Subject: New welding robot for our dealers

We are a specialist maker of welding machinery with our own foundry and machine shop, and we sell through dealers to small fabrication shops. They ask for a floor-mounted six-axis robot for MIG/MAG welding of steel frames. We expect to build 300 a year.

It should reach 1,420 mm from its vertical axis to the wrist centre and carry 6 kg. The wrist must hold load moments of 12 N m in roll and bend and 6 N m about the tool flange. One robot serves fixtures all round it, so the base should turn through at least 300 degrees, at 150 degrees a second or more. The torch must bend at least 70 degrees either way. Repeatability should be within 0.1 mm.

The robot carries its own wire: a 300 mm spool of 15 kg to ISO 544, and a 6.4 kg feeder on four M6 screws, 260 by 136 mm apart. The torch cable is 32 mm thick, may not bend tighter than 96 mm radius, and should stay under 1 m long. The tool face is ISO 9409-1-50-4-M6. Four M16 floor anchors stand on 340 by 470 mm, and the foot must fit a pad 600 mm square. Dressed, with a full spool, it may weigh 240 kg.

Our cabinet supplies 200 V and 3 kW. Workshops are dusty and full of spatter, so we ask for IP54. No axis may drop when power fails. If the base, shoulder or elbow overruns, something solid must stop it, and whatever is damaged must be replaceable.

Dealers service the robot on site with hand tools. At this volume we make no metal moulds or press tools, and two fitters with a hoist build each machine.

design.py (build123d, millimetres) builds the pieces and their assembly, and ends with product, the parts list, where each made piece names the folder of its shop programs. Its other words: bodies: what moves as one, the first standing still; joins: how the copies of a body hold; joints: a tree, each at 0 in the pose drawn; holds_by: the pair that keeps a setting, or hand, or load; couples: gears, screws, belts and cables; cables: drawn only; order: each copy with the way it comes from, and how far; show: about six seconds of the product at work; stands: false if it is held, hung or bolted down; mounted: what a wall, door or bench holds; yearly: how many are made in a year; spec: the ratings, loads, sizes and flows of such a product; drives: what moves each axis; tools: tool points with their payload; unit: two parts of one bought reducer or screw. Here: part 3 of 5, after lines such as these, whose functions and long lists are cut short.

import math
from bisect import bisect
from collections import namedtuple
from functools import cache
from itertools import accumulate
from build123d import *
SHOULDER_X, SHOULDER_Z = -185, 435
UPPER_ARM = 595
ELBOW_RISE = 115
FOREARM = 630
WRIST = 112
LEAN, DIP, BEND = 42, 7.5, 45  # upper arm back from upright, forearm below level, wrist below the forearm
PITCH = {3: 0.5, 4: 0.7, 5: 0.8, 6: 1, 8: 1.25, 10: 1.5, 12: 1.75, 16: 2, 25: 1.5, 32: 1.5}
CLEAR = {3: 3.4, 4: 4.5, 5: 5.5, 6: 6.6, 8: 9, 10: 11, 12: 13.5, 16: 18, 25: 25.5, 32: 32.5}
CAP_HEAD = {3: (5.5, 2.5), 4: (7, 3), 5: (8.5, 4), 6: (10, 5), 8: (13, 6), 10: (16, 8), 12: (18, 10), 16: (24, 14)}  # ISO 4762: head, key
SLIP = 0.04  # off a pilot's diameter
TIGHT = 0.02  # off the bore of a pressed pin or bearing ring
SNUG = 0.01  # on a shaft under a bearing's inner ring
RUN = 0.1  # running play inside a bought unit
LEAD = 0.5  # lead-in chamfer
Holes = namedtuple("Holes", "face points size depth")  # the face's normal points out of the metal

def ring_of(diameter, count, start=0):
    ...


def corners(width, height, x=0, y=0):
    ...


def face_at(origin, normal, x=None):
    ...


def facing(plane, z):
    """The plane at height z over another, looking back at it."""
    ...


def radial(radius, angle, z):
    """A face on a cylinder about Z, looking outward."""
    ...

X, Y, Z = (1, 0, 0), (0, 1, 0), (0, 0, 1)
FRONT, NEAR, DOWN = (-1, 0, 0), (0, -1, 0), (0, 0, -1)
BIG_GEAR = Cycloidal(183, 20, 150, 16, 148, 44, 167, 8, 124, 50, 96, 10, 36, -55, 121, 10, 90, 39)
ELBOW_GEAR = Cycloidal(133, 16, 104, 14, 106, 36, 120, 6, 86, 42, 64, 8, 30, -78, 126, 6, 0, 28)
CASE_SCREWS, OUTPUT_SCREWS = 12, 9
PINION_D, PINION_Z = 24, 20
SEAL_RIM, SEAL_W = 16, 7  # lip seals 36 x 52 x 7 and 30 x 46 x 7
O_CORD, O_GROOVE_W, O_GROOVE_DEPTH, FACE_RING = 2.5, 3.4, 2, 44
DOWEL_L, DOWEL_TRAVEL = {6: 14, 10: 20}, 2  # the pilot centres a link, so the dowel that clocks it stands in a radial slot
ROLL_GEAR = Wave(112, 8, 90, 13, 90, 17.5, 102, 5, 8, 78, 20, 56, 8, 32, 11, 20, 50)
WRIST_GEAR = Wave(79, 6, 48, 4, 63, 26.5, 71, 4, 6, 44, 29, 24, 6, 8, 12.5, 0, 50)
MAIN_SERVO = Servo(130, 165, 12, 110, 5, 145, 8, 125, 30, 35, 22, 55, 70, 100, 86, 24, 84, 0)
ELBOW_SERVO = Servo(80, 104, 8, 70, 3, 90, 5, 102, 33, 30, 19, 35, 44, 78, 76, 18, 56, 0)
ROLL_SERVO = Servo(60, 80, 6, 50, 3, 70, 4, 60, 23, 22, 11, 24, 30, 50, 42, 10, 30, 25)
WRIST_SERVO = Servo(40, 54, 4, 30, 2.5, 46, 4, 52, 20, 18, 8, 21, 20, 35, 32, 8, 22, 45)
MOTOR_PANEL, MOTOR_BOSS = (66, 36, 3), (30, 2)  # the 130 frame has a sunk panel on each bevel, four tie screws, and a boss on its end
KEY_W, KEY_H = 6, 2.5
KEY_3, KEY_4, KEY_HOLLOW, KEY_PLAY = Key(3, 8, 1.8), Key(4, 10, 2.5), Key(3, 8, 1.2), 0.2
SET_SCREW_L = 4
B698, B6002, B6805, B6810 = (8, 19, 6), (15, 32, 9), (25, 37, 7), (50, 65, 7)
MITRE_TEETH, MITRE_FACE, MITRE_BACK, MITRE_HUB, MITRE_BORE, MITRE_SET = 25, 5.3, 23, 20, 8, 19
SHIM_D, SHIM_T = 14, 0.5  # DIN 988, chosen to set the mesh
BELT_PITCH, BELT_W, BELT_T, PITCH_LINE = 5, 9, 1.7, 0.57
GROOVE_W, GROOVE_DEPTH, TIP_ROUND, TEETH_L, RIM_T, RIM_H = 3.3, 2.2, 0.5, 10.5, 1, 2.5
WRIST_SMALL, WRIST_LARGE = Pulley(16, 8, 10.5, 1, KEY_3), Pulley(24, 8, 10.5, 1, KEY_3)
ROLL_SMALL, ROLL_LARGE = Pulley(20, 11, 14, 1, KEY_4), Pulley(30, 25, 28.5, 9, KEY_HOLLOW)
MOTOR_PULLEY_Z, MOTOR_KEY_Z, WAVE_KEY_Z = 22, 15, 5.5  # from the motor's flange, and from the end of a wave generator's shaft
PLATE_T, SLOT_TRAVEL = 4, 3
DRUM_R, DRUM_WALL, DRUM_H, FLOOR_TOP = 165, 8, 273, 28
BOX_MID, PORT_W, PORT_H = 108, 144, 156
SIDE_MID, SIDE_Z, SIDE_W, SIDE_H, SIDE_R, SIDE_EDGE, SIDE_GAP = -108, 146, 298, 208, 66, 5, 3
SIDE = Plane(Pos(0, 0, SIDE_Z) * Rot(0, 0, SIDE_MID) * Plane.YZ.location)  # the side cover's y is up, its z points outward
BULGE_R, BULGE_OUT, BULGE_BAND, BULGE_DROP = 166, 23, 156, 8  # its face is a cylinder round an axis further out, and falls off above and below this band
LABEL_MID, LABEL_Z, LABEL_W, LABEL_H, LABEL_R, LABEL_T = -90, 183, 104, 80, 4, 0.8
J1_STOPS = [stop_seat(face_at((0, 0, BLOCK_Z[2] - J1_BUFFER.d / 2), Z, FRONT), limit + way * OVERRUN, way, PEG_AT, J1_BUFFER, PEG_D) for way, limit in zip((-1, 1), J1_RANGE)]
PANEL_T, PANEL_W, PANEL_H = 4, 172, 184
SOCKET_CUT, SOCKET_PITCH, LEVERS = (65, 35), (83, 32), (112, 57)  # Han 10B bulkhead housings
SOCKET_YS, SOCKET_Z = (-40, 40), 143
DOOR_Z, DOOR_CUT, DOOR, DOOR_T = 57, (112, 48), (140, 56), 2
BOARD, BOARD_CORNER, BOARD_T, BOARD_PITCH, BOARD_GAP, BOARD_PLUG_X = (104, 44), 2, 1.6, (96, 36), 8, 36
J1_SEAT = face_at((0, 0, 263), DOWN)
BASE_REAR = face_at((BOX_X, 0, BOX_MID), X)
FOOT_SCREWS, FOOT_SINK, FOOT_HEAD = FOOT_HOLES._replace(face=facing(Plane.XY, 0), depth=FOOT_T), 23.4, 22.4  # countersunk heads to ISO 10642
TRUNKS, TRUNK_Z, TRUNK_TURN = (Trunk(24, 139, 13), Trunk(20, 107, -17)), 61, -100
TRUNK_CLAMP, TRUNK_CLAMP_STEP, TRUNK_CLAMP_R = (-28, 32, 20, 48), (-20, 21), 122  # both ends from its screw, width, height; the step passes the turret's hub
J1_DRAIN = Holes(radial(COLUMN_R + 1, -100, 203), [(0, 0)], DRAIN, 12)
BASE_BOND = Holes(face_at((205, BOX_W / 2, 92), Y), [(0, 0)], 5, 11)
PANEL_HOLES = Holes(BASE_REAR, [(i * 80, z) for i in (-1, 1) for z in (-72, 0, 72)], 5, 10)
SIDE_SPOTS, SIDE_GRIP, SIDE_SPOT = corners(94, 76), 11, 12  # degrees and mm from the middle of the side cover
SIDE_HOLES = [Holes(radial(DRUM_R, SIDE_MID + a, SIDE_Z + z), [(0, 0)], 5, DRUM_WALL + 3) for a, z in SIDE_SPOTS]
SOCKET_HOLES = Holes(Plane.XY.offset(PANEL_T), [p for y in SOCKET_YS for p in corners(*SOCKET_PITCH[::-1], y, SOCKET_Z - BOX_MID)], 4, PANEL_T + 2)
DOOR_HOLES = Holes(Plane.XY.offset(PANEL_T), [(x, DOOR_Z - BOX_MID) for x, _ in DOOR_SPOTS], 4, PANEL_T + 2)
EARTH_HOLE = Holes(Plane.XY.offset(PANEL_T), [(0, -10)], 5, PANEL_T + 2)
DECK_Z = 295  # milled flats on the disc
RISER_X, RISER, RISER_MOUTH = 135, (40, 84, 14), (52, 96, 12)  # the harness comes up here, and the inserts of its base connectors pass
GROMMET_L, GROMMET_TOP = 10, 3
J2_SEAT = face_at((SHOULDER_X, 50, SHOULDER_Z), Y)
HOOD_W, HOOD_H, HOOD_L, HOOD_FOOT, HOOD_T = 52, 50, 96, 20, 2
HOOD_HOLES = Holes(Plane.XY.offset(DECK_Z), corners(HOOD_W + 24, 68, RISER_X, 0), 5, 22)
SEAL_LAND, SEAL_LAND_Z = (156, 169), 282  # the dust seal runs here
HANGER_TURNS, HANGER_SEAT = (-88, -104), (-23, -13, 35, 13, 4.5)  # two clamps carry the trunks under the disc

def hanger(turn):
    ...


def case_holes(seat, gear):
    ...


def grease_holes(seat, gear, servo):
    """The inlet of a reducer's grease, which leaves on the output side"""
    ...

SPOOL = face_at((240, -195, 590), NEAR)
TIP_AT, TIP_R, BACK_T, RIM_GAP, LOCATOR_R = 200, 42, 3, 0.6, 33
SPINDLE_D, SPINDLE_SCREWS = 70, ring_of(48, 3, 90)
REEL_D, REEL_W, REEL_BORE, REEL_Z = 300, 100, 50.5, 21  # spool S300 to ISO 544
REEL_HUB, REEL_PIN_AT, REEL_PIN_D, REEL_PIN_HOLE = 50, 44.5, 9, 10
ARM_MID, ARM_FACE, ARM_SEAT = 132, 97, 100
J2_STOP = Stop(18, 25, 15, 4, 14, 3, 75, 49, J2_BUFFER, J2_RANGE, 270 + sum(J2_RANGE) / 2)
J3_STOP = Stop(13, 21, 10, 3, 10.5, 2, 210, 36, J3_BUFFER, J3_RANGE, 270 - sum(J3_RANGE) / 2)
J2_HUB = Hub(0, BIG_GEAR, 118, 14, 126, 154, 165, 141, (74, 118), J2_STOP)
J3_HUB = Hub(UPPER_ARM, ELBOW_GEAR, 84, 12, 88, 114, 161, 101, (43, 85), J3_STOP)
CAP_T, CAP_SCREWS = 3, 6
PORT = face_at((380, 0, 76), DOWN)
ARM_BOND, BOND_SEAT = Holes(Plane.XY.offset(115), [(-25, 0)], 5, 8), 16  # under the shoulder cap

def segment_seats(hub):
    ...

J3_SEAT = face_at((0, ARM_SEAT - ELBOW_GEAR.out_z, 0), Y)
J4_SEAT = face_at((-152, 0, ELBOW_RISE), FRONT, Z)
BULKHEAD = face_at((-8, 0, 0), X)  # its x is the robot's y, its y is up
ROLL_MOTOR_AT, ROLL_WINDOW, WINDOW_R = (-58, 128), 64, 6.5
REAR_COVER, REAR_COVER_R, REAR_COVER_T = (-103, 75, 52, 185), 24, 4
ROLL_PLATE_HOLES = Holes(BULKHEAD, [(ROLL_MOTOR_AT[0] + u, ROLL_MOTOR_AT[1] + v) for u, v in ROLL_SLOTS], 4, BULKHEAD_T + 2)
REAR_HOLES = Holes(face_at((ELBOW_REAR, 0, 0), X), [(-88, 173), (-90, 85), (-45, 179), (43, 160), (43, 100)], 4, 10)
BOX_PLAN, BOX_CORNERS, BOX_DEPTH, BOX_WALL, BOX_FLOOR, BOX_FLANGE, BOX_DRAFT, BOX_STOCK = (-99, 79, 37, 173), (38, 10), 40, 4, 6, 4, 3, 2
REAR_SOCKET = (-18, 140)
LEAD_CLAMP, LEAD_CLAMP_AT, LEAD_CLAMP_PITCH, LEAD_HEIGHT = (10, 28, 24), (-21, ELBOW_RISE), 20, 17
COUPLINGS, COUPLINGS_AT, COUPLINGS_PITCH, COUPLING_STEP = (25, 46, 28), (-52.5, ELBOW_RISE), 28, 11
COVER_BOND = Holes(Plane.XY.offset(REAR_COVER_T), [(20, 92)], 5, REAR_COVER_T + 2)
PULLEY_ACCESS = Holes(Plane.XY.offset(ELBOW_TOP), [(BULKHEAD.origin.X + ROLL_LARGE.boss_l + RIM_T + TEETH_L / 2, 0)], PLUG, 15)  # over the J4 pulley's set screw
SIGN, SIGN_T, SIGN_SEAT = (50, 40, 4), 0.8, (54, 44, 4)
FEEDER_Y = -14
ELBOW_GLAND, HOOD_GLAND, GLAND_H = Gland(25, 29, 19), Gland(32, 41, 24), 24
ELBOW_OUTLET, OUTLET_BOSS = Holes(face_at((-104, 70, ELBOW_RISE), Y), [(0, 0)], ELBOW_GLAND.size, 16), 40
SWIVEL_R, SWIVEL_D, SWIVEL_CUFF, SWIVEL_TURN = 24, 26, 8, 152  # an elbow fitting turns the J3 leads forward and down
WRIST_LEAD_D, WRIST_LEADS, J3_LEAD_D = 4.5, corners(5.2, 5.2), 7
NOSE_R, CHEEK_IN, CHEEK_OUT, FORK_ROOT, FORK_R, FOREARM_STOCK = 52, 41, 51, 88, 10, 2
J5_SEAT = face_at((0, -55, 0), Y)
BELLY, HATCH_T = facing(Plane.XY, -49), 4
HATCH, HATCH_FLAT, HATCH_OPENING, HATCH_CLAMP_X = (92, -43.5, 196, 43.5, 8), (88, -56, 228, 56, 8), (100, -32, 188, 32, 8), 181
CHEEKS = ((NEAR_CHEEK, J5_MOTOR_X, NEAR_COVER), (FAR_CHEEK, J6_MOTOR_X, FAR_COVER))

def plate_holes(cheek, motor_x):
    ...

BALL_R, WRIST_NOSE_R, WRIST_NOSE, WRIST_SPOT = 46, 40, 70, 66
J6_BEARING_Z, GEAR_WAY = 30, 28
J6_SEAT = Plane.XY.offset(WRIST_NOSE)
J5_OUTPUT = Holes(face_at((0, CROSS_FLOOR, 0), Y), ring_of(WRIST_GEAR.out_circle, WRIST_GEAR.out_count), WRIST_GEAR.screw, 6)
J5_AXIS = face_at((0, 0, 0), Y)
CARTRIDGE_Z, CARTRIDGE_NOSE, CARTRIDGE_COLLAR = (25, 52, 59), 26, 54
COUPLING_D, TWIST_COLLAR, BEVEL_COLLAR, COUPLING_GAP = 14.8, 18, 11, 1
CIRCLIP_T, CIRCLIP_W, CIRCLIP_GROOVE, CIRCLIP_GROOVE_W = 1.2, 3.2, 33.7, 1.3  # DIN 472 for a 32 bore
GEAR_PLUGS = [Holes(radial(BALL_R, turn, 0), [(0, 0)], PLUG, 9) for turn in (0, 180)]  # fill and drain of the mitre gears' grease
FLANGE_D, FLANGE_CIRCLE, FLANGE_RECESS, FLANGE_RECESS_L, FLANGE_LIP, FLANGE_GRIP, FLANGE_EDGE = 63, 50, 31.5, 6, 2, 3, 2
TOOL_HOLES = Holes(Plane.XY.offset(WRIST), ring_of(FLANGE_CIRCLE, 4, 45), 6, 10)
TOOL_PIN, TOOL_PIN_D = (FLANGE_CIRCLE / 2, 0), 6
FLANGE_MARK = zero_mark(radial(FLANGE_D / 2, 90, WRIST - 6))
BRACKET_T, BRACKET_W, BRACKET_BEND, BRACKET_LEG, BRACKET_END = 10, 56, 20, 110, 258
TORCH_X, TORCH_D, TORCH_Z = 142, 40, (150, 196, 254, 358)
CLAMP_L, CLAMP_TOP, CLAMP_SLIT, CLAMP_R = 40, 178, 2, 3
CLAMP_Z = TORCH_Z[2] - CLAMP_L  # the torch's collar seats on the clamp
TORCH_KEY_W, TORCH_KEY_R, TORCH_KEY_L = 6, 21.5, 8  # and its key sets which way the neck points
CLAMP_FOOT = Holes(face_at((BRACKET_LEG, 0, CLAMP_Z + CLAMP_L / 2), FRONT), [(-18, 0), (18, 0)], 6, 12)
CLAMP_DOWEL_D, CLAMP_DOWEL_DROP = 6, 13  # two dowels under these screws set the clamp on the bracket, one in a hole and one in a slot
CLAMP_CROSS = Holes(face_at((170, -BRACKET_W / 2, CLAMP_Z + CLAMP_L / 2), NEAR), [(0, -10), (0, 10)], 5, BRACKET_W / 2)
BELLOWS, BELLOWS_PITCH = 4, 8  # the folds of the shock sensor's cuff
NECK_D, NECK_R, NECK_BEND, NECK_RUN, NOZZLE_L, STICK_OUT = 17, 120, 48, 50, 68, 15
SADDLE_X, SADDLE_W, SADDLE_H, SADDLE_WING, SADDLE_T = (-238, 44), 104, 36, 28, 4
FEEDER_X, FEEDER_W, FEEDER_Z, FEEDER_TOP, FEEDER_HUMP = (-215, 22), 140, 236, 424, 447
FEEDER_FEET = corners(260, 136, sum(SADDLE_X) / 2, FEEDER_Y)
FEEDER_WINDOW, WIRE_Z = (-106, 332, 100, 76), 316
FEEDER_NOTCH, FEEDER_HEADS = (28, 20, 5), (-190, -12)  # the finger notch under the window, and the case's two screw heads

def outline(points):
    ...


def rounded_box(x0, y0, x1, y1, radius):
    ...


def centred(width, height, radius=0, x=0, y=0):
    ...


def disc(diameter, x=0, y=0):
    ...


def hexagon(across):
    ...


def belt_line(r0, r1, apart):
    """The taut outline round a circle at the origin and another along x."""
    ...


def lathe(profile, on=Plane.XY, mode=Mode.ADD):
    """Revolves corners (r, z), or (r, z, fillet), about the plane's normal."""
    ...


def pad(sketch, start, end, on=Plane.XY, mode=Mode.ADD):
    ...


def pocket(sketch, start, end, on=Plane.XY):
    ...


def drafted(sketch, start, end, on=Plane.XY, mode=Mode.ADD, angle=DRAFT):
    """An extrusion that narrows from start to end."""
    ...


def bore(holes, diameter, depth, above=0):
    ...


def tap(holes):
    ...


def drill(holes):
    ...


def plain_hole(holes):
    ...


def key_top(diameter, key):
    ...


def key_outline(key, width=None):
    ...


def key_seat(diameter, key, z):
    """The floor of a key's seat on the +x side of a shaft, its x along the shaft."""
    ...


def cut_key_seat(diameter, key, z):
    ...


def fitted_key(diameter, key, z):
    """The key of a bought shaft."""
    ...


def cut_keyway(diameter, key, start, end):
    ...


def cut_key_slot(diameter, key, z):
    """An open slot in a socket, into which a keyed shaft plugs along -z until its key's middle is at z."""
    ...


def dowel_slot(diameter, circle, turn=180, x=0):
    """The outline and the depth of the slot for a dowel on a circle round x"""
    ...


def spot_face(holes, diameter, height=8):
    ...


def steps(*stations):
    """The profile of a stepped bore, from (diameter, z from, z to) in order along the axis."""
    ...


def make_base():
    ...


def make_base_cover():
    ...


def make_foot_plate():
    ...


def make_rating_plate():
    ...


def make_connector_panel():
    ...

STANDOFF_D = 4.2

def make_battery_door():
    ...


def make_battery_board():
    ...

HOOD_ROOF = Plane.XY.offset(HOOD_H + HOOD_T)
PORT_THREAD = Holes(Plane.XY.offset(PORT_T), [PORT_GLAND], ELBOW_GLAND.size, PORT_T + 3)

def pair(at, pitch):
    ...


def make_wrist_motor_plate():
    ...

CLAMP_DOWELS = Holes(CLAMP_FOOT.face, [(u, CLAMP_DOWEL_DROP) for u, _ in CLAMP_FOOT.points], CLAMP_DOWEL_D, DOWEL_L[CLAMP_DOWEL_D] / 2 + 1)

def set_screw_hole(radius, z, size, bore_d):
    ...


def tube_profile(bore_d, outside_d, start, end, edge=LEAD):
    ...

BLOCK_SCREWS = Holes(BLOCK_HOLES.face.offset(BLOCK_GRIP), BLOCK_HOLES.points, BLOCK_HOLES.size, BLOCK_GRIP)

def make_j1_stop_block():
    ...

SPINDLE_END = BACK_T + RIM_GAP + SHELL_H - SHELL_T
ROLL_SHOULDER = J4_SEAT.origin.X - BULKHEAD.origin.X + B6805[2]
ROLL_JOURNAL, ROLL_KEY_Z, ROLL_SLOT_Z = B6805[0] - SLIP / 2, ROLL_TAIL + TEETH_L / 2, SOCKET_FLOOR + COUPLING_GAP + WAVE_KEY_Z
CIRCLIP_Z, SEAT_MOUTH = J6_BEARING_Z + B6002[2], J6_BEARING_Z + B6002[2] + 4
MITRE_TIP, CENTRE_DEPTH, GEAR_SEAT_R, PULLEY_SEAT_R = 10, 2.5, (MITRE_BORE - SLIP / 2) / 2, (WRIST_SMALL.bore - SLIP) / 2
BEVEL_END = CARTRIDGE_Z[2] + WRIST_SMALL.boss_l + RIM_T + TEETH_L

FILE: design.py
BEVEL_SHAFT = [(0, MITRE_TIP), (GEAR_SEAT_R - LEAD, MITRE_TIP), (GEAR_SEAT_R, MITRE_TIP + LEAD), (GEAR_SEAT_R, MITRE_BACK + SHIM_T), (BEVEL_COLLAR / 2, MITRE_BACK + SHIM_T), (BEVEL_COLLAR / 2, CARTRIDGE_Z[0]),
               ((B698[0] + SNUG / 2) / 2, CARTRIDGE_Z[0]), ((B698[0] + SNUG / 2) / 2, CARTRIDGE_Z[2]), (PULLEY_SEAT_R, CARTRIDGE_Z[2] + 0.5), (PULLEY_SEAT_R, BEVEL_END - LEAD), (PULLEY_SEAT_R - LEAD, BEVEL_END),
               (CENTRE_DEPTH * math.tan(math.pi / 6), BEVEL_END), (0, BEVEL_END - CENTRE_DEPTH)]
MITRE_KEY_Z, BEVEL_KEY_Z = MITRE_SET - 1.5, BEVEL_END - WAVE_KEY_Z


def make_bevel_shaft():
    with BuildPart() as part:
        lathe(BEVEL_SHAFT)
        for z in (MITRE_KEY_Z, BEVEL_KEY_Z):
            cut_key_seat(MITRE_BORE, KEY_3, z)
    return part.part


GENERATOR_END = WRIST_NOSE - WRIST_GEAR.pilot_l - WRIST_GEAR.shaft_l
COUPLING_TOP, COUPLING_FLOOR = WRIST_NOSE - WRIST_GEAR.pilot_l - COUPLING_GAP, GENERATOR_END - COUPLING_GAP
# The gear's thrust goes by the collar, the bearing and its circlip into the wrist body.
COUPLING = [*BEVEL_SHAFT[:4], (TWIST_COLLAR / 2, MITRE_BACK + SHIM_T), (TWIST_COLLAR / 2, J6_BEARING_Z), ((B6002[0] + SNUG) / 2, J6_BEARING_Z), ((B6002[0] + SNUG) / 2, CIRCLIP_Z + 0.5), (COUPLING_D / 2, CIRCLIP_Z + 1.5),
            (COUPLING_D / 2, COUPLING_TOP - LEAD), (COUPLING_D / 2 - LEAD, COUPLING_TOP), (WRIST_GEAR.shaft / 2 + 0.3, COUPLING_TOP), (WRIST_GEAR.shaft / 2, COUPLING_TOP - 0.3), (WRIST_GEAR.shaft / 2, COUPLING_FLOOR), (0, COUPLING_FLOOR)]


def make_twist_shaft():
    with BuildPart() as part:
        lathe(COUPLING)
        cut_key_seat(MITRE_BORE, KEY_3, MITRE_KEY_Z)
        cut_key_slot(WRIST_GEAR.shaft, KEY_3, GENERATOR_END + WAVE_KEY_Z)
    return part.part


J6_FACE = WRIST_NOSE + WRIST_GEAR.out_z
FLANGE_R = (FLANGE_D - SLIP) / 2
TOOL_FLANGE = [(0, J6_FACE), (WRIST_GEAR.out / 2, J6_FACE), (WRIST_GEAR.out / 2, J6_FACE - FLANGE_LIP + LEAD), (WRIST_GEAR.out / 2 + LEAD, J6_FACE - FLANGE_LIP), (FLANGE_R - FLANGE_EDGE, J6_FACE - FLANGE_LIP),
               (FLANGE_R, J6_FACE - FLANGE_LIP + FLANGE_EDGE), (FLANGE_R, WRIST - LEAD), (FLANGE_R - LEAD, WRIST), (FLANGE_RECESS / 2, WRIST), (FLANGE_RECESS / 2, WRIST - FLANGE_RECESS_L), (0, WRIST - FLANGE_RECESS_L)]
J6_OUTPUT = Holes(Plane.XY.offset(J6_FACE + FLANGE_GRIP), J5_OUTPUT.points, WRIST_GEAR.screw, FLANGE_GRIP)
TOOL_PIN_DEPTH, J6_COUNTERBORE = 7, 7.4


def make_tool_flange():
    with BuildPart() as part:
        lathe(TOOL_FLANGE)
        drill(J6_OUTPUT)
        spot_face(J6_OUTPUT, J6_COUNTERBORE, WRIST - J6_OUTPUT.face.origin.Z)
        tap(TOOL_HOLES)
        bore(TOOL_HOLES, TOOL_HOLES.size - PITCH[TOOL_HOLES.size], WRIST - J6_FACE + FLANGE_LIP)
        pocket(disc(TOOL_PIN_D - TIGHT, *TOOL_PIN), WRIST - TOOL_PIN_DEPTH, WRIST)
        plain_hole(FLANGE_MARK)
    return part.part


CLAMP_THREADS = CLAMP_CROSS._replace(face=facing(CLAMP_CROSS.face, -BRACKET_W), depth=BRACKET_W / 2 + 1)
CLAMP_HOLE = CLAMP_DOWELS._replace(points=CLAMP_DOWELS.points[:1])
CLAMP_SLOT = dowel_slot(CLAMP_DOWEL_D, 2 * CLAMP_DOWELS.points[1][0], 0)[0].translate((0, CLAMP_DOWEL_DROP))


def make_torch_clamp():
    with BuildPart() as part:
        pad(rounded_box(BRACKET_LEG, -BRACKET_W / 2, CLAMP_TOP, BRACKET_W / 2, CLAMP_R), CLAMP_Z, CLAMP_Z + CLAMP_L)
        pocket(disc(TORCH_D, TORCH_X), CLAMP_Z, CLAMP_Z + CLAMP_L)
        pocket(rounded_box(TORCH_X, -CLAMP_SLIT / 2, CLAMP_TOP, CLAMP_SLIT / 2, 0), CLAMP_Z, CLAMP_Z + CLAMP_L)
        pocket(belt_line(TORCH_KEY_W / 2, TORCH_KEY_W / 2, TORCH_KEY_R).translate((TORCH_X - TORCH_KEY_R, 0)), TORCH_Z[2] - TORCH_KEY_L - 1, TORCH_Z[2])
        drill(CLAMP_CROSS)
        tap(CLAMP_THREADS)
        tap(CLAMP_FOOT)
        bore(CLAMP_HOLE, CLAMP_DOWEL_D + TIGHT / 2, CLAMP_HOLE.depth)
        pocket(CLAMP_SLOT, -CLAMP_HOLE.depth, 0, CLAMP_FOOT.face)
    return part.part


# ================================================================ bought pieces
def turned(profile):
    with BuildPart() as part:
        lathe(profile)
    return part.part


def shank(size, length):
    tip = min(0.12 * size, 0.6)
    return [(0, -length), (size / 2 - tip, -length), (size / 2, tip - length), (size / 2, 0)]


@cache
def cap_screw(size, length):
    head, key = CAP_HEAD[size]
    with BuildPart() as part:
        lathe([*shank(size, length), (head / 2, 0), (head / 2, 0.9 * size), (head / 2 - 0.09 * size, size), (0, size)])
        pocket(hexagon(key), 0.45 * size, size)
    return part.part


@cache
def button_screw(size, length):
    with BuildPart() as part:
        lathe([*shank(size, length), (0.95 * size, 0), (0.95 * size, 0.08 * size), (0.78 * size, 0.36 * size, 0.5 * size), (0.4 * size, 0.55 * size), (0, 0.55 * size)])
        pocket(hexagon(0.5 * size + 0.5), 0.22 * size, size)
    return part.part


@cache
def sunk_screw(size, length):
    with BuildPart() as part:
        lathe([*shank(size, length)[:-1], (size / 2, (size - FOOT_HEAD) / 2), (FOOT_HEAD / 2, 0), (0, 0)])
        pocket(hexagon(0.6 * size), -0.4 * size, 0)
    return part.part


@cache
def set_screw(size, length):
    with BuildPart() as part:
        lathe([*shank(size, length), (0, 0)])
        pocket(hexagon(size / 2), -0.4 * length, 0)
    return part.part


def hex_fitting(size, length, across, height, top=(), bore_d=0):
    """A threaded shank under a hexagon, with a turned top."""
    with BuildPart() as part:
        lathe([*shank(size, length), (0, 0)])
        pad(hexagon(across), 0, height)
        if top:
            lathe([(0, height), *top, (0, top[-1][1])])
        if bore_d:
            pocket(disc(bore_d), -length, 100)
    return part.part


def lock_nut(size):
    across, height, collar = {5: (8, 4.7, 6.2), 6: (10, 5.2, 7)}[size]
    with BuildPart() as part:
        pad(hexagon(across), 0, height)
        lathe([(0, height), (0.47 * across, height), (0.4 * across, collar), (0, collar)])
        pocket(disc(size), 0, collar)
    return part.part


def conduit_gland(gland):
    r = gland.across / 2 - 0.5
    return hex_fitting(gland.size, 8, gland.across, 6, [(r, 6), (r, GLAND_H - 3), (r - 2, GLAND_H)], gland.bore)


SWIVEL_END = face_at((SWIVEL_R + SWIVEL_CUFF, 0, 6 + SWIVEL_R), X)


def elbow_gland(gland):
    """It swivels on its nut, and turns toward +x."""
    bend = Axis((SWIVEL_R, 0, 6), Y)
    with BuildPart() as part:
        add(hex_fitting(gland.size, 8, gland.across, 6, bore_d=gland.bore))
        revolve(Plane.XY.offset(6) * (disc(SWIVEL_D) - disc(gland.bore)), bend, 90)
        pad(disc(SWIVEL_D + 10) - disc(gland.bore), -SWIVEL_CUFF, 0, SWIVEL_END)
    return part.part


def stud_buffer(buffer):
    return turned([*shank(buffer.stud, buffer.stud_l), (buffer.d / 2, 0), (buffer.d / 2, buffer.height, buffer.height / 10), (0, buffer.height)])


def parallel_key():
    with BuildPart() as part:
        pad(key_outline(KEY_3, KEY_3.width - SLIP / 2), 0, KEY_3.width)
    return part.part


def circlip():
    r = CIRCLIP_GROOVE / 2
    lugs = ring_of(2 * r - 5.6, 1, 20) + ring_of(2 * r - 5.6, 1, -20)
    with BuildPart() as part:
        pad(disc(2 * r) - disc(2 * (r - CIRCLIP_W)), 0, CIRCLIP_T)
        extrude([disc(5.4, *p) for p in lugs], CIRCLIP_T, dir=Z)
        extrude([rounded_box(0, -3, r + 1, 3, 0), *(disc(2.5, *p) for p in lugs)], CIRCLIP_T, dir=Z, mode=Mode.SUBTRACT)
    return part.part


def ring(bore_d, outside_d, height):
    return turned([(bore_d / 2, 0), (outside_d / 2, 0), (outside_d / 2, height), (bore_d / 2, height)])


def dowel(diameter, length):
    return turned(tube_profile(0, diameter, 0, length, diameter / 10))


def bearing_rings(size):
    d, D, width = size
    race = d + 0.32 * (D - d)
    return ring(d, race, width), turned(tube_profile(race + RUN, D, 0, width, 0.3))


def o_ring(bore_d):
    with BuildPart() as part:
        Torus((bore_d + O_CORD) / 2, O_CORD / 2)
    return part.part


def lip_seal(bore_d, outside_d, width):
    r, R, k = bore_d / 2, outside_d / 2, (outside_d - bore_d) / 16
    return turned([(r + k, 0), (R, 0), (R, width), (R - 2 * k, width), (R - 2 * k, 2 * k), (r + 3 * k, 2 * k), (r + 2.5 * k, width - k), (r + 0.8 * k, width - k), (r - 0.2, width - 2.5 * k), (r + k, 2 * k)])


def output_holes(gear, count, size):
    return Holes(Plane.XY.offset(gear.out_z), ring_of(gear.out_circle, count), size, 2 * size)


def cycloidal_parts(gear, servo):
    """Case with the pin ring, carrier with the discs and main bearings, and input gear."""
    r, waist, rib, play = gear.out / 2 - SLIP / 2, gear.out / 2 - 8, (2, gear.out_z - 22), RUN / 2
    pilot, floor, groove = (gear.pilot - SLIP) / 2, gear.pilot / 2 - O_GROOVE_DEPTH, [(way * O_GROOVE_W - gear.pilot_l) / 2 for way in (-1, 1)]
    with BuildPart() as case:
        lathe([(r + play, -gear.pilot_l), (pilot - 1, -gear.pilot_l), (pilot, 1 - gear.pilot_l), (pilot, groove[0]), (floor, groove[0]), (floor, groove[1]), (pilot, groove[1]),
               (pilot, 0), (gear.flange / 2, 0), (gear.flange / 2, gear.flange_t), (gear.case / 2, gear.flange_t), (gear.case / 2, gear.case_top), (r + play, gear.case_top),
               (r + play, rib[1] - play), (waist + play, rib[1] - play), (waist + play, rib[0] + play), (r + play, rib[0] + play)])
        drill(case_holes(Plane.XY.offset(gear.flange_t), gear)._replace(depth=gear.flange_t))
    with BuildPart() as carrier:
        lathe([(0, -gear.pilot_l), (r, -gear.pilot_l), (r, rib[0]), (waist, rib[0]), (waist, rib[1]), (r, rib[1]), (r, gear.out_z - LEAD), (r - LEAD, gear.out_z), (0, gear.out_z)])
        lathe(steps((gear.sleeve + 2, -gear.pilot_l, 4), (PINION_D + 4, 4, gear.out_z)), mode=Mode.SUBTRACT)
        pocket(disc(FACE_RING + 2 * O_GROOVE_W) - disc(FACE_RING), gear.out_z - O_GROOVE_DEPTH, gear.out_z)
        pocket(disc(gear.dowel - TIGHT, -gear.out_circle / 2), gear.out_z - DOWEL_L[gear.dowel] / 2, gear.out_z)
        tap(output_holes(gear, OUTPUT_SCREWS, gear.out_screw))
    mouth, floor = gear.motor_z + servo.pilot_l + 1, gear.motor_z + servo.shaft_l
    with BuildPart() as pinion:
        lathe([(CLEAR[6] / 2, floor), (servo.shaft / 2, floor), (servo.shaft / 2, mouth), (gear.sleeve / 2, mouth), (gear.sleeve / 2, 0), (gear.sleeve / 2 - 2, 3), (PINION_D / 2, 3), (PINION_D / 2, PINION_Z), (CLEAR[6] / 2, PINION_Z)])
        pocket(rounded_box(0, -KEY_W / 2, servo.shaft / 2 + KEY_H + 0.3, KEY_W / 2, 0), mouth, floor)
    return case.part, carrier.part, pinion.part


def wave_parts(gear):
    """Case with the circular spline, flexspline with the crossed roller's inner ring, and wave generator on its shaft."""
    r, play, floor, race = gear.out / 2 - SLIP / 2, RUN / 2, gear.out_z - 12, (gear.case_top - 9, gear.case_top - 3)
    journal, hollow, pilot, case_r = gear.shaft / 2 + 2, gear.bore / 2, (gear.pilot - SLIP) / 2, (gear.case - SLIP) / 2
    with BuildPart() as case:
        lathe([(journal + play, -gear.pilot_l), (pilot, -gear.pilot_l), (pilot, 0), (gear.flange / 2, 0), (gear.flange / 2, gear.flange_t), (case_r, gear.flange_t), (case_r, gear.case_top), (r + play, gear.case_top),
               (r + play, race[1] + play), (r + 3 + play, race[1] + play), (r + 3 + play, race[0] - play), (r + play, race[0] - play), (r + play, 1 - play), (journal + play, 1 - play)])
        drill(Holes(Plane.XY.offset(gear.flange_t), ring_of(gear.circle, gear.count, 22.5 * (gear.count == 8)), gear.screw, gear.flange_t))
    with BuildPart() as output:
        lathe([(hollow, floor), (r - 1, floor), (r - 1, 1), (r, 1), (r, race[0]), (r + 3, race[0]), (r + 3, race[1]), (r, race[1]), (r, gear.out_z), (hollow, gear.out_z)])
        tap(output_holes(gear, gear.out_count, gear.screw))
    end, shaft = -gear.pilot_l - gear.shaft_l, (gear.shaft - SLIP / 2) / 2
    with BuildPart() as generator:
        lathe([(hollow, end), (shaft, end), (shaft, -gear.pilot_l), (journal, -gear.pilot_l), (journal, 1), (r - 1.2, 1), (r - 1.2, 6), (journal, 6), (journal, floor - play), (hollow, floor - play)])
        fitted_key(gear.shaft, KEY_3, end + WAVE_KEY_Z)
    return case.part, output.part, generator.part


def servo_plugs(servo):
    """The mouths of the power plug and of the encoder plug."""
    return radial(servo.plug_out, servo.plug_turn, -servo.body - servo.brake / 2), radial(servo.plug_out, servo.plug_turn, -servo.body - servo.brake - servo.encoder / 2)


def servo_screws(servo):
    return ring_of(servo.circle, 2, 135) if servo.frame < 50 else ring_of(servo.circle, 4, 45)


def servo_parts(servo):
    """Stator in its housing, rotor, brake and encoder."""
    half, brake_end = servo.frame / 2, -servo.body - servo.brake
    end, iron, shaft = brake_end - servo.encoder, (-0.88 * servo.body, -0.22 * servo.body), (servo.shaft - SLIP / 2) / 2
    discs = [(servo.rotor / 2, *iron), (0.38 * servo.brake_d, brake_end + 3, brake_end + 7), (0.3 * servo.encoder_d, brake_end - 8, brake_end - 6)]
    with BuildPart() as rotor:
        lathe(tube_profile(0, 2 * shaft, brake_end - 9, servo.shaft_l))
        for r, a, b in discs:
            pad(disc(2 * r), a, b)
        if servo.shaft > 12:
            pad(rounded_box(0, -KEY_W / 2, shaft + KEY_H, KEY_W / 2, 0), servo.pilot_l + 4, servo.shaft_l - 2)
            tap(Holes(Plane.XY.offset(servo.shaft_l), [(0, 0)], 6, 20))
        else:
            fitted_key(servo.shaft, KEY_4 if servo.shaft > 10 else KEY_3, MOTOR_KEY_Z)
    with BuildPart() as room:
        pad(disc(2 * shaft + RUN), brake_end - 10, servo.shaft_l)
        for (r, a, b), play in zip(discs, (RUN, 0.5, 0.5)):
            pad(disc(2 * r + 1), a - play, b + play)
    with BuildPart() as stator:
        pad(centred(servo.frame, servo.frame) & disc(servo.corner), -servo.flange_t, 0)
        pad(disc(servo.pilot - SLIP), 0, servo.pilot_l)
        slant = servo.circle - CAP_HEAD[servo.screw][0] - 2
        for inset, a, b in ((0, -servo.body, -0.85 * servo.body), (half / 40, -0.85 * servo.body, -0.22 * servo.body), (0, -0.22 * servo.body, -servo.flange_t)):
            pad(centred(servo.frame - 2 * inset, servo.frame - 2 * inset) & centred(slant, slant).rotate(Axis.Z, 45), a, b)
        drill(Holes(Plane.XY, servo_screws(servo), servo.screw, servo.flange_t - 0.5))
        if servo is MAIN_SERVO:
            for turn in range(45, 360, 90):
                pocket(centred(*MOTOR_PANEL), -1, 1, radial(slant / 2 - half / 40, turn, -0.535 * servo.body))
                pad(disc(CAP_HEAD[5][0], *ring_of(slant - 14, 1, turn)[0]), -servo.body - 3, -servo.body)
        add(room.part, mode=Mode.SUBTRACT)
    caps = []
    for diameter, a, b, plug in zip((servo.brake_d, servo.encoder_d), (brake_end, end), (-servo.body, brake_end), servo_plugs(servo)):
        with BuildPart() as cap:
            lathe([(0, a), (diameter / 2, a, diameter / 25), (diameter / 2, b), (0, b)])
            pad(disc(servo.plug), 0.4 * diameter - servo.plug_out, 0, plug)
            if servo is MAIN_SERVO and a == end:
                pad(disc(MOTOR_BOSS[0]), end - MOTOR_BOSS[1], end)
            add(room.part, mode=Mode.SUBTRACT)
        caps.append(cap.part)
    return stator.part, rotor.part, *caps


MITRE_SET_SCREW = set_screw_hole(MITRE_HUB / 2, MITRE_SET, 4, MITRE_BORE)


def mitre_gear():
    """The apex of the pitch cone is the origin, and a tooth stands on +x."""
    pitch, c = MITRE_TEETH / 2, math.sqrt(0.5)
    cone, involute = pitch / c, lambda a: math.tan(a) - a
    toe, base = 1 - MITRE_FACE / cone, cone * math.cos(math.radians(20))

    def flank(height, way):
        r = cone + height
        turn = (math.pi / 2 - 0.12) / (2 * cone) + involute(math.radians(20)) - involute(math.acos(min(base / r, 1)))
        up = r * math.cos(turn) - cone
        return Vector(pitch + c * up, way * r * math.sin(turn), pitch - c * up)

    def profile(scale):
        left, right = ([flank(h, way) * scale for h in (-1.5, -1, 0, 1)] for way in (1, -1))
        return Wire([Edge.make_line(left[0], left[1]), Edge.make_three_point_arc(*left[1:]), Edge.make_line(left[3], right[3]), Edge.make_three_point_arc(*right[:0:-1]), Edge.make_line(right[1], right[0]), Edge.make_line(right[0], left[0])])

    root = (pitch - 1.25 * c, pitch + 1.25 * c)
    with BuildPart() as part:
        lathe([(MITRE_BORE / 2, root[1] * toe - 0.1), (root[0] * toe - 0.1, root[1] * toe - 0.1), (root[0] + 0.1, root[1] + 0.1), (MITRE_HUB / 2, 2 * pitch - MITRE_HUB / 2 + 0.2), (MITRE_HUB / 2, MITRE_BACK), (MITRE_BORE / 2, MITRE_BACK)])
        with PolarLocations(0, MITRE_TEETH):
            add(Solid.make_loft([profile(1), profile(toe)], ruled=True))
        cut_keyway(MITRE_BORE, KEY_3, 0, MITRE_BACK)
        tap(MITRE_SET_SCREW)
    return part.part


def pulley_radius(pulley):
    return pulley.teeth * BELT_PITCH / math.tau - PITCH_LINE


def pulley_length(pulley):
    return pulley.boss_l + RIM_T + TEETH_L


def pulley_profile(pulley):
    r, rim = pulley_radius(pulley), pulley.boss_l + RIM_T
    return [(pulley.bore / 2, 0), (pulley.boss / 2, 0), (pulley.boss / 2, pulley.boss_l), (r + RIM_H, pulley.boss_l), (r + RIM_H, rim), (r, rim), (r, rim + TEETH_L),
            (pulley.bore / 2 + 0.3, rim + TEETH_L), (pulley.bore / 2, rim + TEETH_L - 0.3)]


def pulley_set_screw(pulley):
    return set_screw_hole(pulley_radius(pulley), pulley.boss_l + RIM_T + TEETH_L / 2, 3, pulley.bore)


def tooth_gap(pulley):
    """The centres of the round groove on +x and of the rounding at its mouth."""
    r, apart = pulley_radius(pulley) - TIP_ROUND, GROOVE_W / 2 + TIP_ROUND
    root = pulley_radius(pulley) - GROOVE_DEPTH + GROOVE_W / 2
    x = (r**2 - apart**2 + root**2) / (2 * root)
    return Vector(root, 0), Vector(x, math.sqrt(r**2 - x**2))


def toothed_pulley(pulley):
    """Keyed, with a set screw on the key"""
    r, rim, pitch, (root, tip) = pulley_radius(pulley), pulley.boss_l + RIM_T, 360 / pulley.teeth, tooth_gap(pulley)
    out, inward = tip.normalized(), (root - tip).normalized()
    mouth = [tip + inward * TIP_ROUND, tip + (out + inward).normalized() * TIP_ROUND, out * r]
    other = [Vector(p.X, -p.Y) for p in mouth[::-1]]
    arcs = [other, (other[-1], (r - GROOVE_DEPTH, 0), mouth[0]), mouth, (mouth[-1], Vector(r, 0).rotate(Axis.Z, pitch / 2), other[0].rotate(Axis.Z, pitch))]
    teeth = Face(Wire([Edge.make_three_point_arc(*arc).rotate(Axis.Z, pitch * k) for k in range(pulley.teeth) for arc in arcs]))
    with BuildPart() as part:
        lathe(pulley_profile(pulley))
        pocket(disc(2 * r + 2) - teeth, rim, rim + TEETH_L)
        cut_keyway(pulley.bore, pulley.key, 0, pulley_length(pulley))
        tap(pulley_set_screw(pulley))
    return part.part


def timing_belt(driven, driver, apart):
    """Round a pulley at the origin and one along x; the teeth are drawn on the free runs"""
    r0, r1 = pulley_radius(driven), pulley_radius(driver)
    c = (r0 - r1) / apart
    s = math.sqrt(1 - c * c)
    spots = [k * BELT_PITCH for k in range(99) if 11 < k * BELT_PITCH < apart * s - 9]
    with BuildPart() as part:
        pad(belt_line(r0 + BELT_T, r1 + BELT_T, apart), 0, BELT_W)
        pocket(belt_line(r0, r1, apart), 0, BELT_W)
        extrude([disc(3, (r0 - 0.5) * c + t * s, way * ((r0 - 0.5) * s - t * c)) for t in spots for way in (1, -1)], BELT_W, dir=Z)
    return part.part


HOOD_TOP, SLEEVE_D = 52, 25
SIDE_ENTRY = face_at((0, -44, 36), NEAR)
TOP_ENTRY = Plane.XY.offset(HOOD_TOP + 26)


def heavy_connector(entry, gland_d):
    """A bulkhead housing with its two locking levers, and its mated hood and gland; z = 0 lies on the panel."""
    with BuildPart() as part:
        pad(centred(SOCKET_PITCH[0] + 10, SOCKET_PITCH[1] + 11, 4), 0, 4)
        pad(centred(73, 43, 5), 4, 20)
        drafted(centred(72, 42, 8), 20, HOOD_TOP, angle=5)
        pad(centred(SOCKET_CUT[0] - 6, SOCKET_CUT[1] - 4, 2), -3, 0)
        pad(centred(*LEVERS, 8) - centred(LEVERS[0] - 8, LEVERS[1] - 5, 5) - centred(32, 80), 11, 23)
        for x in (-22, 22):
            pad(disc(7, x, 16), 1 - LEVERS[1] / 2, LEVERS[1] / 2 - 1, Plane.XZ)
        pad(hexagon(gland_d + 3), -16, -8, entry)
        pad(disc(gland_d), -40, 0, entry)
        drill(Holes(Plane.XY.offset(4), corners(*SOCKET_PITCH), 4, 4))
    return part.part


def trunk_clamp_halves():
    """The foot and the cap"""
    (inner, outer, width, height), (x, z), split = TRUNK_CLAMP, TRUNK_CLAMP_STEP, TRUNK_Z - FLOOR_TOP
    halves = []
    for sketch in (outline([(x, 0), (outer, 0), (outer, split), (inner, split), (inner, z), (x, z)]), rounded_box(inner, split, outer, height, 0)):
        with BuildPart() as half:
            pad(sketch, -width / 2, width / 2, Plane.XZ)
            pad(rounded_box(inner, -width / 2, outer, width / 2, 3), 0, height, mode=Mode.INTERSECT)
            pocket(disc(CLEAR[6]), 0, height)
            for run in TRUNKS:
                pocket(disc(run.d, run.radius - TRUNK_CLAMP_R, split), -width, width, Plane.XZ)
        halves.append(half.part)
    return halves


LEAD_CLAMP_HOLES, COUPLINGS_HOLES = (Holes(facing(Plane.XY, 0), pair((0, 0), pitch), 3, 8) for pitch in (LEAD_CLAMP_PITCH, COUPLINGS_PITCH))
COUPLING_SPOTS = [(u * COUPLING_STEP, LEAD_HEIGHT + v * COUPLING_STEP / 2) for u in (-1.5, -0.5, 0.5, 1.5) for v in (-1, 1)]


def lead_clamp():
    with BuildPart() as part:
        pad(centred(*LEAD_CLAMP[:2], 2), 0, LEAD_CLAMP[2])
        for u, v in WRIST_LEADS:
            pocket(disc(WRIST_LEAD_D, u, LEAD_HEIGHT + v), -LEAD_CLAMP[0], LEAD_CLAMP[0], Plane.YZ)
        tap(LEAD_CLAMP_HOLES)
    return part.part


def lead_couplings():
    """Eight mated plugs and sockets, clipped into their holder"""
    length, width, height = COUPLINGS
    with BuildPart() as part:
        pad(centred(10, width, 1), 0, height)
        for p in COUPLING_SPOTS:
            pad(centred(9, 9, 1, *p), -length / 2, length / 2, Plane.YZ)
        tap(COUPLINGS_HOLES)
    return part.part


def dust_seal():
    """The lip as fitted; free, it stands 2 higher"""
    r = DRUM_R - 5
    return turned([(r, DRUM_H), (DRUM_R, DRUM_H), (DRUM_R, DRUM_H + 2), (r + 2.5, DRUM_H + 3), (r + 8, SEAL_LAND_Z - 1), (r + 7, SEAL_LAND_Z + 0.3), (r, DRUM_H + 3)])


def harness_grommet():
    width, length, corner = RISER
    with BuildPart() as part:
        for rim, start, end in ((0.2, -GROMMET_L, 0), (2, 0, GROMMET_TOP)):
            pad(centred(width + 2 * rim, length + 2 * rim, corner + rim), start, end)
        for run in TRUNKS:
            pocket(disc(run.d, 0, run.y), -GROMMET_L, GROMMET_TOP)
    return part.part


def warning_sign():
    with BuildPart() as part:
        pad(centred(*SIGN), 0, SIGN_T)
    return part.part


def lifting_eye():
    with BuildPart() as part:
        lathe([*shank(10, 17), (12.5, 0), (12.5, 3), (8, 9), (0, 9)])
        with Locations((0, 0, 24)):
            Torus(17.5, 5, rotation=(90, 0, 0))
    return part.part


SPINDLE_HOLES = Holes(facing(Plane.XY, BACK_T), [(x, -y) for x, y in SPINDLE_SCREWS], 8, 12)
KNOB_HOLE = Holes(Plane.XY.offset(SPINDLE_END), [(0, 0)], 6, 14)
HUB_THREAD, HUB_NUT_T = 48, 11

def spool_hub_parts():
    """Spindle, and the hub that turns on it against a friction brake"""
    top = REEL_Z + REEL_W
    with BuildPart() as spindle:
        lathe([(0, BACK_T), (SPINDLE_D / 2, BACK_T), (SPINDLE_D / 2, BACK_T + 12), (15, BACK_T + 12), (15, BACK_T + 13), (10, BACK_T + 13), (10, top), (15, top), (15, top + 6), (10, top + 6), (10, SPINDLE_END), (0, SPINDLE_END)])
        tap(SPINDLE_HOLES)
        tap(KNOB_HOLE)
    with BuildPart() as hub:
        lathe([(10 + RUN / 2, BACK_T + 13), (REEL_PIN_AT + 8, BACK_T + 13), (REEL_PIN_AT + 8, REEL_Z), (REEL_HUB / 2, REEL_Z), (REEL_HUB / 2, top - 2), (HUB_THREAD / 2, top - 2), (HUB_THREAD / 2, top + HUB_NUT_T),
               (17, top + HUB_NUT_T), (17, top), (10 + RUN / 2, top)])
        pad(disc(REEL_PIN_D, REEL_PIN_AT), REEL_Z, REEL_Z + 12)
    return spindle.part, hub.part


def wire_reel():
    r, R = REEL_BORE / 2, REEL_D / 2
    with BuildPart() as part:
        lathe([(r, 0), (R, 0), (R, 5), (R - 12, 5), (R - 12, REEL_W - 5), (R, REEL_W - 5), (R, REEL_W), (r, REEL_W), (r, REEL_W - 5), (100, REEL_W - 5), (100, 5), (r, 5)])
        pocket(disc(REEL_PIN_HOLE, REEL_PIN_AT), 0, REEL_W)
    return part.part


FEEDER_SIDE = Plane.XZ.offset(FEEDER_W / 2 - FEEDER_Y)
FEEDER_NOSE, FEEDER_TAIL = face_at((FEEDER_X[0] - 62, FEEDER_Y, WIRE_Z), FRONT), face_at((FEEDER_X[1] + 62, FEEDER_Y, WIRE_Z), X)


def feeder_parts():
    """Case, insulating base with the drive and the sockets, window, and the four feed rolls on their plate."""
    x, z, w, h = FEEDER_WINDOW
    with BuildPart() as case:
        pad(rounded_box(FEEDER_X[0], FEEDER_Z, FEEDER_X[1], FEEDER_TOP, 16), -FEEDER_W, 0, FEEDER_SIDE)
        fillet(case.faces().filter_by(Axis.Y).edges(), 7)
        pad(rounded_box(-78, FEEDER_TOP - 30, FEEDER_X[1] - 8, FEEDER_HUMP, 22), 12 - FEEDER_W, -12, FEEDER_SIDE)
        pocket(centred(w, h, 10, x, z), -3, 0, FEEDER_SIDE)
        pocket(centred(w - 6, h - 6, 7, x, z), -26, 0, FEEDER_SIDE)
        pocket(centred(*FEEDER_NOTCH, x, z - h / 2 - 2), -3, 0, FEEDER_SIDE)
        for u in FEEDER_HEADS:
            lathe([(0, 0), (4.5, 0), (4.5, 1), (2.5, 2.5), (0, 2.5)], Plane(FEEDER_SIDE.location * Pos(u, FEEDER_Z + 14)))
    with BuildPart() as base:
        pad(rounded_box(SADDLE_X[0], FEEDER_Y - 78, SADDLE_X[1], FEEDER_Y + 78, 6), FEEDER_Z - 10, FEEDER_Z)
        drill(Holes(Plane.XY.offset(FEEDER_Z), FEEDER_FEET, 6, 10))
        pad(centred(90, 168, 10, 0, 4), -62, -44, FEEDER_TAIL)
        lathe([(0, -44), (16, -44), (16, -22), (10, -18), (10, 0), (0, 0)], FEEDER_TAIL)
        for y in (-28, 28):
            pad(disc(22, y, -52), -44, -26, FEEDER_TAIL)  # welding current, and gas with the control lines
        pad(centred(70, 130, 8, 0, 17), -62, -54, FEEDER_NOSE)
        lathe([(0, -54), (28, -54), (28, -24), (22, -20), (20, 0), (0, 0)], FEEDER_NOSE)  # Euro torch socket
    with BuildPart() as window:
        pad(centred(w, h, 10, x, z), -3, 0, FEEDER_SIDE)
    with BuildPart() as rolls:
        pad(centred(w - 6, h - 6, 7, x, z), -26, -24, FEEDER_SIDE)
        for p in corners(44, 32, x, z):
            lathe([(0, 0), (15, 0), (15, 5), (14, 6), (15, 7), (15, 12), (6, 12), (6, 21), (0, 21)], Plane(FEEDER_SIDE.location * Pos(*p, -24)))
    return case.part, base.part, window.part, rolls.part


NECK_END = face_at((TORCH_X - NECK_R * (1 - math.cos(math.radians(NECK_BEND))), 0, TORCH_Z[3] + NECK_R * math.sin(math.radians(NECK_BEND))),
                   (-math.sin(math.radians(NECK_BEND)), 0, math.cos(math.radians(NECK_BEND))), Y)


def torch_parts():
    """Cable boot, body with its shock sensor, bent neck, and gas nozzle with the contact tip."""
    boot, grip, sensor, nose = TORCH_Z
    axis, r = face_at((TORCH_X, 0, 0), Z), (TORCH_D - SLIP) / 2
    with BuildPart() as cuff:
        lathe([(0, boot), (17, boot), (19.5, grip - 12), (19.5, grip), (0, grip)], axis)
    with BuildPart() as body:
        lathe([(0, grip), (r, grip), (r, sensor), (25, sensor, 0.5), (25, sensor + 14), (23, sensor + 16), (23, sensor + 50), (20, nose - 38), (13, nose - 30), (13, nose), (0, nose)], axis)
        for z in (sensor + 22 + k * BELLOWS_PITCH for k in range(BELLOWS)):
            lathe([(24, z - 3), (20, z, 1), (24, z + 3)], axis, Mode.SUBTRACT)
        pad(hexagon(34), nose - 24, nose - 8, axis)
        pad(belt_line((TORCH_KEY_W - SLIP) / 2, (TORCH_KEY_W - SLIP) / 2, 5).translate((0.5 - TORCH_KEY_R, 0)), sensor - TORCH_KEY_L, sensor, axis)
    with BuildPart() as neck:
        revolve(axis.offset(nose) * disc(NECK_D), Axis((TORCH_X - NECK_R, 0, nose), NEAR), NECK_BEND)
        pad(disc(NECK_D), 0, NECK_RUN, NECK_END)
    with BuildPart() as nozzle:
        lathe([(0, 0), (12, 0), (12, NOZZLE_L - 22), (9, NOZZLE_L), (8, NOZZLE_L), (9.5, NOZZLE_L - 26), (3.5, NOZZLE_L - 26), (3, NOZZLE_L), (0.6, NOZZLE_L), (0.6, NOZZLE_L + STICK_OUT), (0, NOZZLE_L + STICK_OUT)], NECK_END.offset(NECK_RUN))
    return cuff.part, body.part, neck.part, nozzle.part


# ================================================================ where things stand
SHOULDER = Vector(SHOULDER_X, 0, SHOULDER_Z)
ARM = Plane(SHOULDER, x_dir=(math.sin(math.radians(LEAN)), 0, math.cos(math.radians(LEAN))), z_dir=Y).location
ELBOW = Pos((ARM * Pos(UPPER_ARM, 0, 0)).position) * Rot(0, -DIP, 0)
FORE = ELBOW * Pos(-FOREARM, 0, ELBOW_RISE)
HAND = FORE * Rot(0, -BEND - 90, 0)
WORLD = Location()
J1, J2 = J1_SEAT.location, J2_SEAT.location
J3 = ELBOW * J3_SEAT.location * Rot(0, 0, 90)  # the motor's plugs point down
J4 = ELBOW * J4_SEAT.location  # its keys point up
J5, J6 = FORE * J5_SEAT.location, HAND * J6_SEAT.location
BEVEL = HAND * J5_AXIS.location
J5_TURNED = HAND * J5_SEAT.location
PANEL = BASE_REAR.location
BATTERY_DOOR = PANEL * Pos(0, DOOR_Z - BOX_MID, PANEL_T)
TRUNK_HOLDS = [Rot(0, 0, TRUNK_TURN) * Pos(TRUNK_CLAMP_R, 0, FLOOR_TOP), *(hanger(turn).location for turn in HANGER_TURNS)]
HOOD = Pos(RISER_X, 0, DECK_Z)
REAR = ELBOW * REAR_HOLES.face.location
JUNCTION = REAR * Pos(0, 0, REAR_COVER_T)
REAR_PLUG = JUNCTION * Pos(*REAR_SOCKET, BOX_DEPTH)
HATCH_AT = FORE * BELLY.location
SHELL = SPOOL.location * Pos(0, 0, BACK_T + RIM_GAP)
FLIP = Rot(180, 0, 0)


def up(z):
    return Pos(0, 0, z)


def spots(frame, holes, lift=0):
    return [frame * holes.face.location * Pos(*p, lift) for p in holes.points]


J1_MOTOR, J2_MOTOR, J3_MOTOR = J1 * up(BIG_GEAR.motor_z), J2 * up(BIG_GEAR.motor_z), J3 * up(ELBOW_GEAR.motor_z)
J4_MOTOR = ELBOW * BULKHEAD.location * Pos(*ROLL_MOTOR_AT)
J5_PLATE, J6_PLATE = (FORE * cheek.location * Pos(x, 0) for cheek, x, _ in CHEEKS)
J5_MOTOR, J6_MOTOR = J5_PLATE * Rot(0, 0, -90), J6_PLATE * Rot(0, 0, 90)  # their sockets point down to the hatch
J4_PULLEY = J4 * up(ROLL_SHOULDER - B6805[2]) * FLIP
J4_MOTOR_PULLEY = J4_MOTOR * up(MOTOR_PULLEY_Z) * FLIP
J5_PULLEY, J6_PULLEY = J5 * up(-WRIST_GEAR.pilot_l) * FLIP, BEVEL * up(CARTRIDGE_Z[2])
J5_MOTOR_PULLEY, J6_MOTOR_PULLEY = (motor * up(MOTOR_PULLEY_Z) * FLIP for motor in (J5_MOTOR, J6_MOTOR))
ROLL_SPAN = Vector(ROLL_MOTOR_AT[0], ROLL_MOTOR_AT[1] - ELBOW_RISE)
J4_BELT = ELBOW * BULKHEAD.location * Pos(0, ELBOW_RISE, ROLL_LARGE.boss_l + RIM_T + 0.5) * Rot(0, 0, math.degrees(math.atan2(ROLL_SPAN.Y, ROLL_SPAN.X)))
BELT_Z = CARTRIDGE_Z[2] - CHEEK_OUT + WRIST_SMALL.boss_l + RIM_T + 0.5
# Both mitre gears have a tooth on their set screw; with 25 teeth, a quarter turn of each sets tooth into gap.
TWIST = HAND * Rot(0, 0, 90)
BEVEL_TURNED = BEVEL * Rot(0, 0, 90)


def set_in(frame, holes, bore_d, key):
    """A set screw with its tip on the shaft's key."""
    return frame * holes.face.location * up(key_top(bore_d, key) + SET_SCREW_L - math.hypot(holes.face.origin.X, holes.face.origin.Y))


PULLEYS = [(J4_PULLEY, ROLL_LARGE), (J4_MOTOR_PULLEY, ROLL_SMALL), (J5_PULLEY, WRIST_LARGE), (J5_MOTOR_PULLEY, WRIST_SMALL), (J6_PULLEY * Rot(0, 0, 90), WRIST_SMALL), (J6_MOTOR_PULLEY, WRIST_SMALL)]
PULLEY_SCREWS = [set_in(frame, pulley_set_screw(p), p.bore, p.key) for frame, p in PULLEYS]
HUB_SCREWS = [set_in(frame, MITRE_SET_SCREW, MITRE_BORE, KEY_3) for frame in (BEVEL_TURNED, TWIST)]
KEYS = [J4 * key_seat(B6805[0], KEY_HOLLOW, ROLL_KEY_Z).location, *(frame * key_seat(MITRE_BORE, KEY_3, z).location for frame, z in ((BEVEL_TURNED, MITRE_KEY_Z), (BEVEL_TURNED, BEVEL_KEY_Z), (TWIST, MITRE_KEY_Z)))]
PLATE_SCREWS = [*spots(ELBOW, ROLL_PLATE_HOLES, PLATE_T), *(p for cheek, x, _ in CHEEKS for p in spots(FORE, plate_holes(cheek, x), PLATE_T))]
HOOD_GLAND_AT, CAP_GLAND_AT, ELBOW_GLAND_AT = HOOD * HOOD_ROOF.location, ARM * up(J2_HUB.cap_z + CAP_T), spots(ELBOW, ELBOW_OUTLET)[0] * Rot(0, 0, SWIVEL_TURN)
PORT_AT = ARM * PORT.location
PORT_GLAND_AT = spots(PORT_AT, PORT_THREAD)[0]
J2_SEGMENT, J3_SEGMENT = J2 * Rot(0, 0, J2_STOP.turn), ELBOW * J3_SEAT.location * Rot(0, 0, J3_STOP.turn)
BASE_STOPS, TURRET_STOPS, ELBOW_STOPS = ([frame * seat.face.location for seat in seats] for frame, seats in ((WORLD, J1_STOPS), (J2_SEGMENT, segment_seats(J2_HUB)), (J3_SEGMENT, segment_seats(J3_HUB))))
BASE_PLUGS = [PANEL * Pos(y, SOCKET_Z - BOX_MID, PANEL_T) * Rot(0, 0, 90) for y in SOCKET_YS]
STANDOFFS = [BATTERY_DOOR * Pos(*p, DOOR_T) * FLIP for p in corners(*BOARD_PITCH)]
BOARD_AT = BATTERY_DOOR * up(DOOR_T - BOARD_GAP) * FLIP
GREASE = [p for frame, seat, gear, servo in ((WORLD, J1_SEAT, BIG_GEAR, MAIN_SERVO), (WORLD, J2_SEAT, BIG_GEAR, MAIN_SERVO), (ELBOW, J3_SEAT, ELBOW_GEAR, ELBOW_SERVO)) for p in spots(frame, grease_holes(seat, gear, servo))]
J3_OUTPUT = ARM * Pos(UPPER_ARM, 0, J3_SEAT.origin.Y)
J2_OUTPUT = ARM * up(J2_SEAT.origin.Y)
CARRIER_FACES = [J1 * up(BIG_GEAR.out_z), J2_OUTPUT * up(BIG_GEAR.out_z), J3_OUTPUT * up(ELBOW_GEAR.out_z)]
DRAINS = [*spots(WORLD, J1_DRAIN, -1.5), *(ARM * Pos(hub.x, 0, ARM_SEAT + hub.grip) for hub in (J2_HUB, J3_HUB))]
PLUGS = [*spots(ELBOW, PULLEY_ACCESS, -1), *(p for holes in GEAR_PLUGS for p in spots(HAND, holes, -0.5))]
LEAD_CLAMPS = [JUNCTION * Pos(*LEAD_CLAMP_AT), HATCH_AT * Pos(HATCH_CLAMP_X, 0) * FLIP]
BONDS = [*spots(WORLD, BASE_BOND), *spots(ARM, ARM_BOND), *spots(REAR, COVER_BOND)]
EARTH = spots(PANEL, EARTH_HOLE)[0]
EARTH_INSIDE = EARTH * up(-PANEL_T) * FLIP
*HOOD_SEATS, HOOD_EARTH = spots(WORLD, HOOD_HOLES, HOOD_T)
WASHER_T, LUG_T, TOOTHED_T = 0.8, 1.5, 1

if __name__ == "__main__":
    big_case, big_carrier, big_pinion = cycloidal_parts(BIG_GEAR, MAIN_SERVO)
    elbow_case, elbow_carrier, elbow_pinion = cycloidal_parts(ELBOW_GEAR, ELBOW_SERVO)
    roll_case, roll_output, roll_generator = wave_parts(ROLL_GEAR)
    wrist_case, wrist_output, wrist_generator = wave_parts(WRIST_GEAR)
    main_servo, elbow_servo, roll_servo, wrist_servo = map(servo_parts, (MAIN_SERVO, ELBOW_SERVO, ROLL_SERVO, WRIST_SERVO))
    b698, b6002, b6805, b6810 = map(bearing_rings, (B698, B6002, B6805, B6810))
    feeder, torch, spool_hub = feeder_parts(), torch_parts(), spool_hub_parts()
    small_pulley, wrist_plate, mitre = toothed_pulley(WRIST_SMALL), make_wrist_motor_plate(), mitre_gear()
    big_seal, elbow_seal = (lip_seal(gear.sleeve, gear.sleeve + SEAL_RIM, SEAL_W) for gear in (BIG_GEAR, ELBOW_GEAR))
    big_ring, elbow_ring, face_ring = (o_ring(d) for d in (BIG_GEAR.pilot - 2 * O_GROOVE_DEPTH, ELBOW_GEAR.pilot - 2 * O_GROOVE_DEPTH, FACE_RING))
    nipple = hex_fitting(6, 5.5, 7, 3, [(2.4, 3), (2.4, 6), (3.2, 7.5), (2, 10)])
    key, eye = parallel_key(), lifting_eye()
    (clamp_foot, clamp_cap), quad_clamp = trunk_clamp_halves(), lead_clamp()
    lug, knob = ring(5.3, 10, LUG_T), turned([*shank(6, 12), (9, 0), (9, 2), (15, 3), (15, 9, 2), (0, 9)])
    big_dowel, small_dowel = (dowel(d, DOWEL_L[d]) for d in (BIG_GEAR.dowel, ELBOW_GEAR.dowel))
    washer, standoff = ring(4.3, 9, WASHER_T), ring(3, STANDOFF_D, BOARD_GAP)
    base_plug = heavy_connector(TOP_ENTRY, 24)
    assembly = Compound(children=[
        make_base(),  # Base-1
        make_foot_plate(),  # Foot plate-1
        *[p * sunk_screw(FOOT_SCREWS.size, 25) for p in spots(WORLD, FOOT_SCREWS, (FOOT_HEAD - FOOT_SINK) / 2)],  # Foot screw with thread lock
        SIDE.location * make_base_cover(),  # Base cover-1
        Pos(*ring_of(2 * BULGE_OUT, 1, SIDE_MID)[0], LABEL_Z) * Rot(0, 0, LABEL_MID) * make_rating_plate(),  # Rating plate-1
        PANEL * make_connector_panel(),  # Connector panel-1
        *[p * ring(5.3, 10, TOOTHED_T) for holes in SIDE_HOLES for p in spots(WORLD, holes, SIDE_GRIP)],  # Toothed washer
        *[p * button_screw(5, 20) for holes in SIDE_HOLES for p in spots(WORLD, holes, SIDE_GRIP + TOOTHED_T)],  # Side screw
        *[p * button_screw(5, 10) for p in spots(WORLD, PANEL_HOLES, PANEL_T)],  # Cover screw
        *[p * lug for p in (EARTH, EARTH_INSIDE, HOOD_EARTH, *BONDS)],  # Earth lug
        *[p * up(LUG_T) * button_screw(5, 8) for p in BONDS],  # Bond screw
        EARTH * up(LUG_T) * cap_screw(5, 16),  # Earth screw-1
        EARTH_INSIDE * up(LUG_T) * lock_nut(5),  # Earth nut-1
        *[p * base_plug for p in BASE_PLUGS],  # Base connector
        *[p * button_screw(4, 8) for p in spots(PANEL, SOCKET_HOLES, 4) + spots(PANEL, DOOR_HOLES, DOOR_T)],  # Small screw
        BATTERY_DOOR * make_battery_door(),  # Battery door-1
        *[p * standoff for p in STANDOFFS],  # Standoff
        BOARD_AT * make_battery_board(),  # Battery board-1
        *[BOARD_AT * Pos(*p, BOARD_T) * cap_screw(3, 6) for p in corners(*BOARD_PITCH)],  # Board screw
        make_j1_stop_block(),  # J1 stop block-1
        *[p * cap_screw(10, 30) for p in spots(WORLD, BLOCK_SCREWS)],  # Stop block screw with thread lock
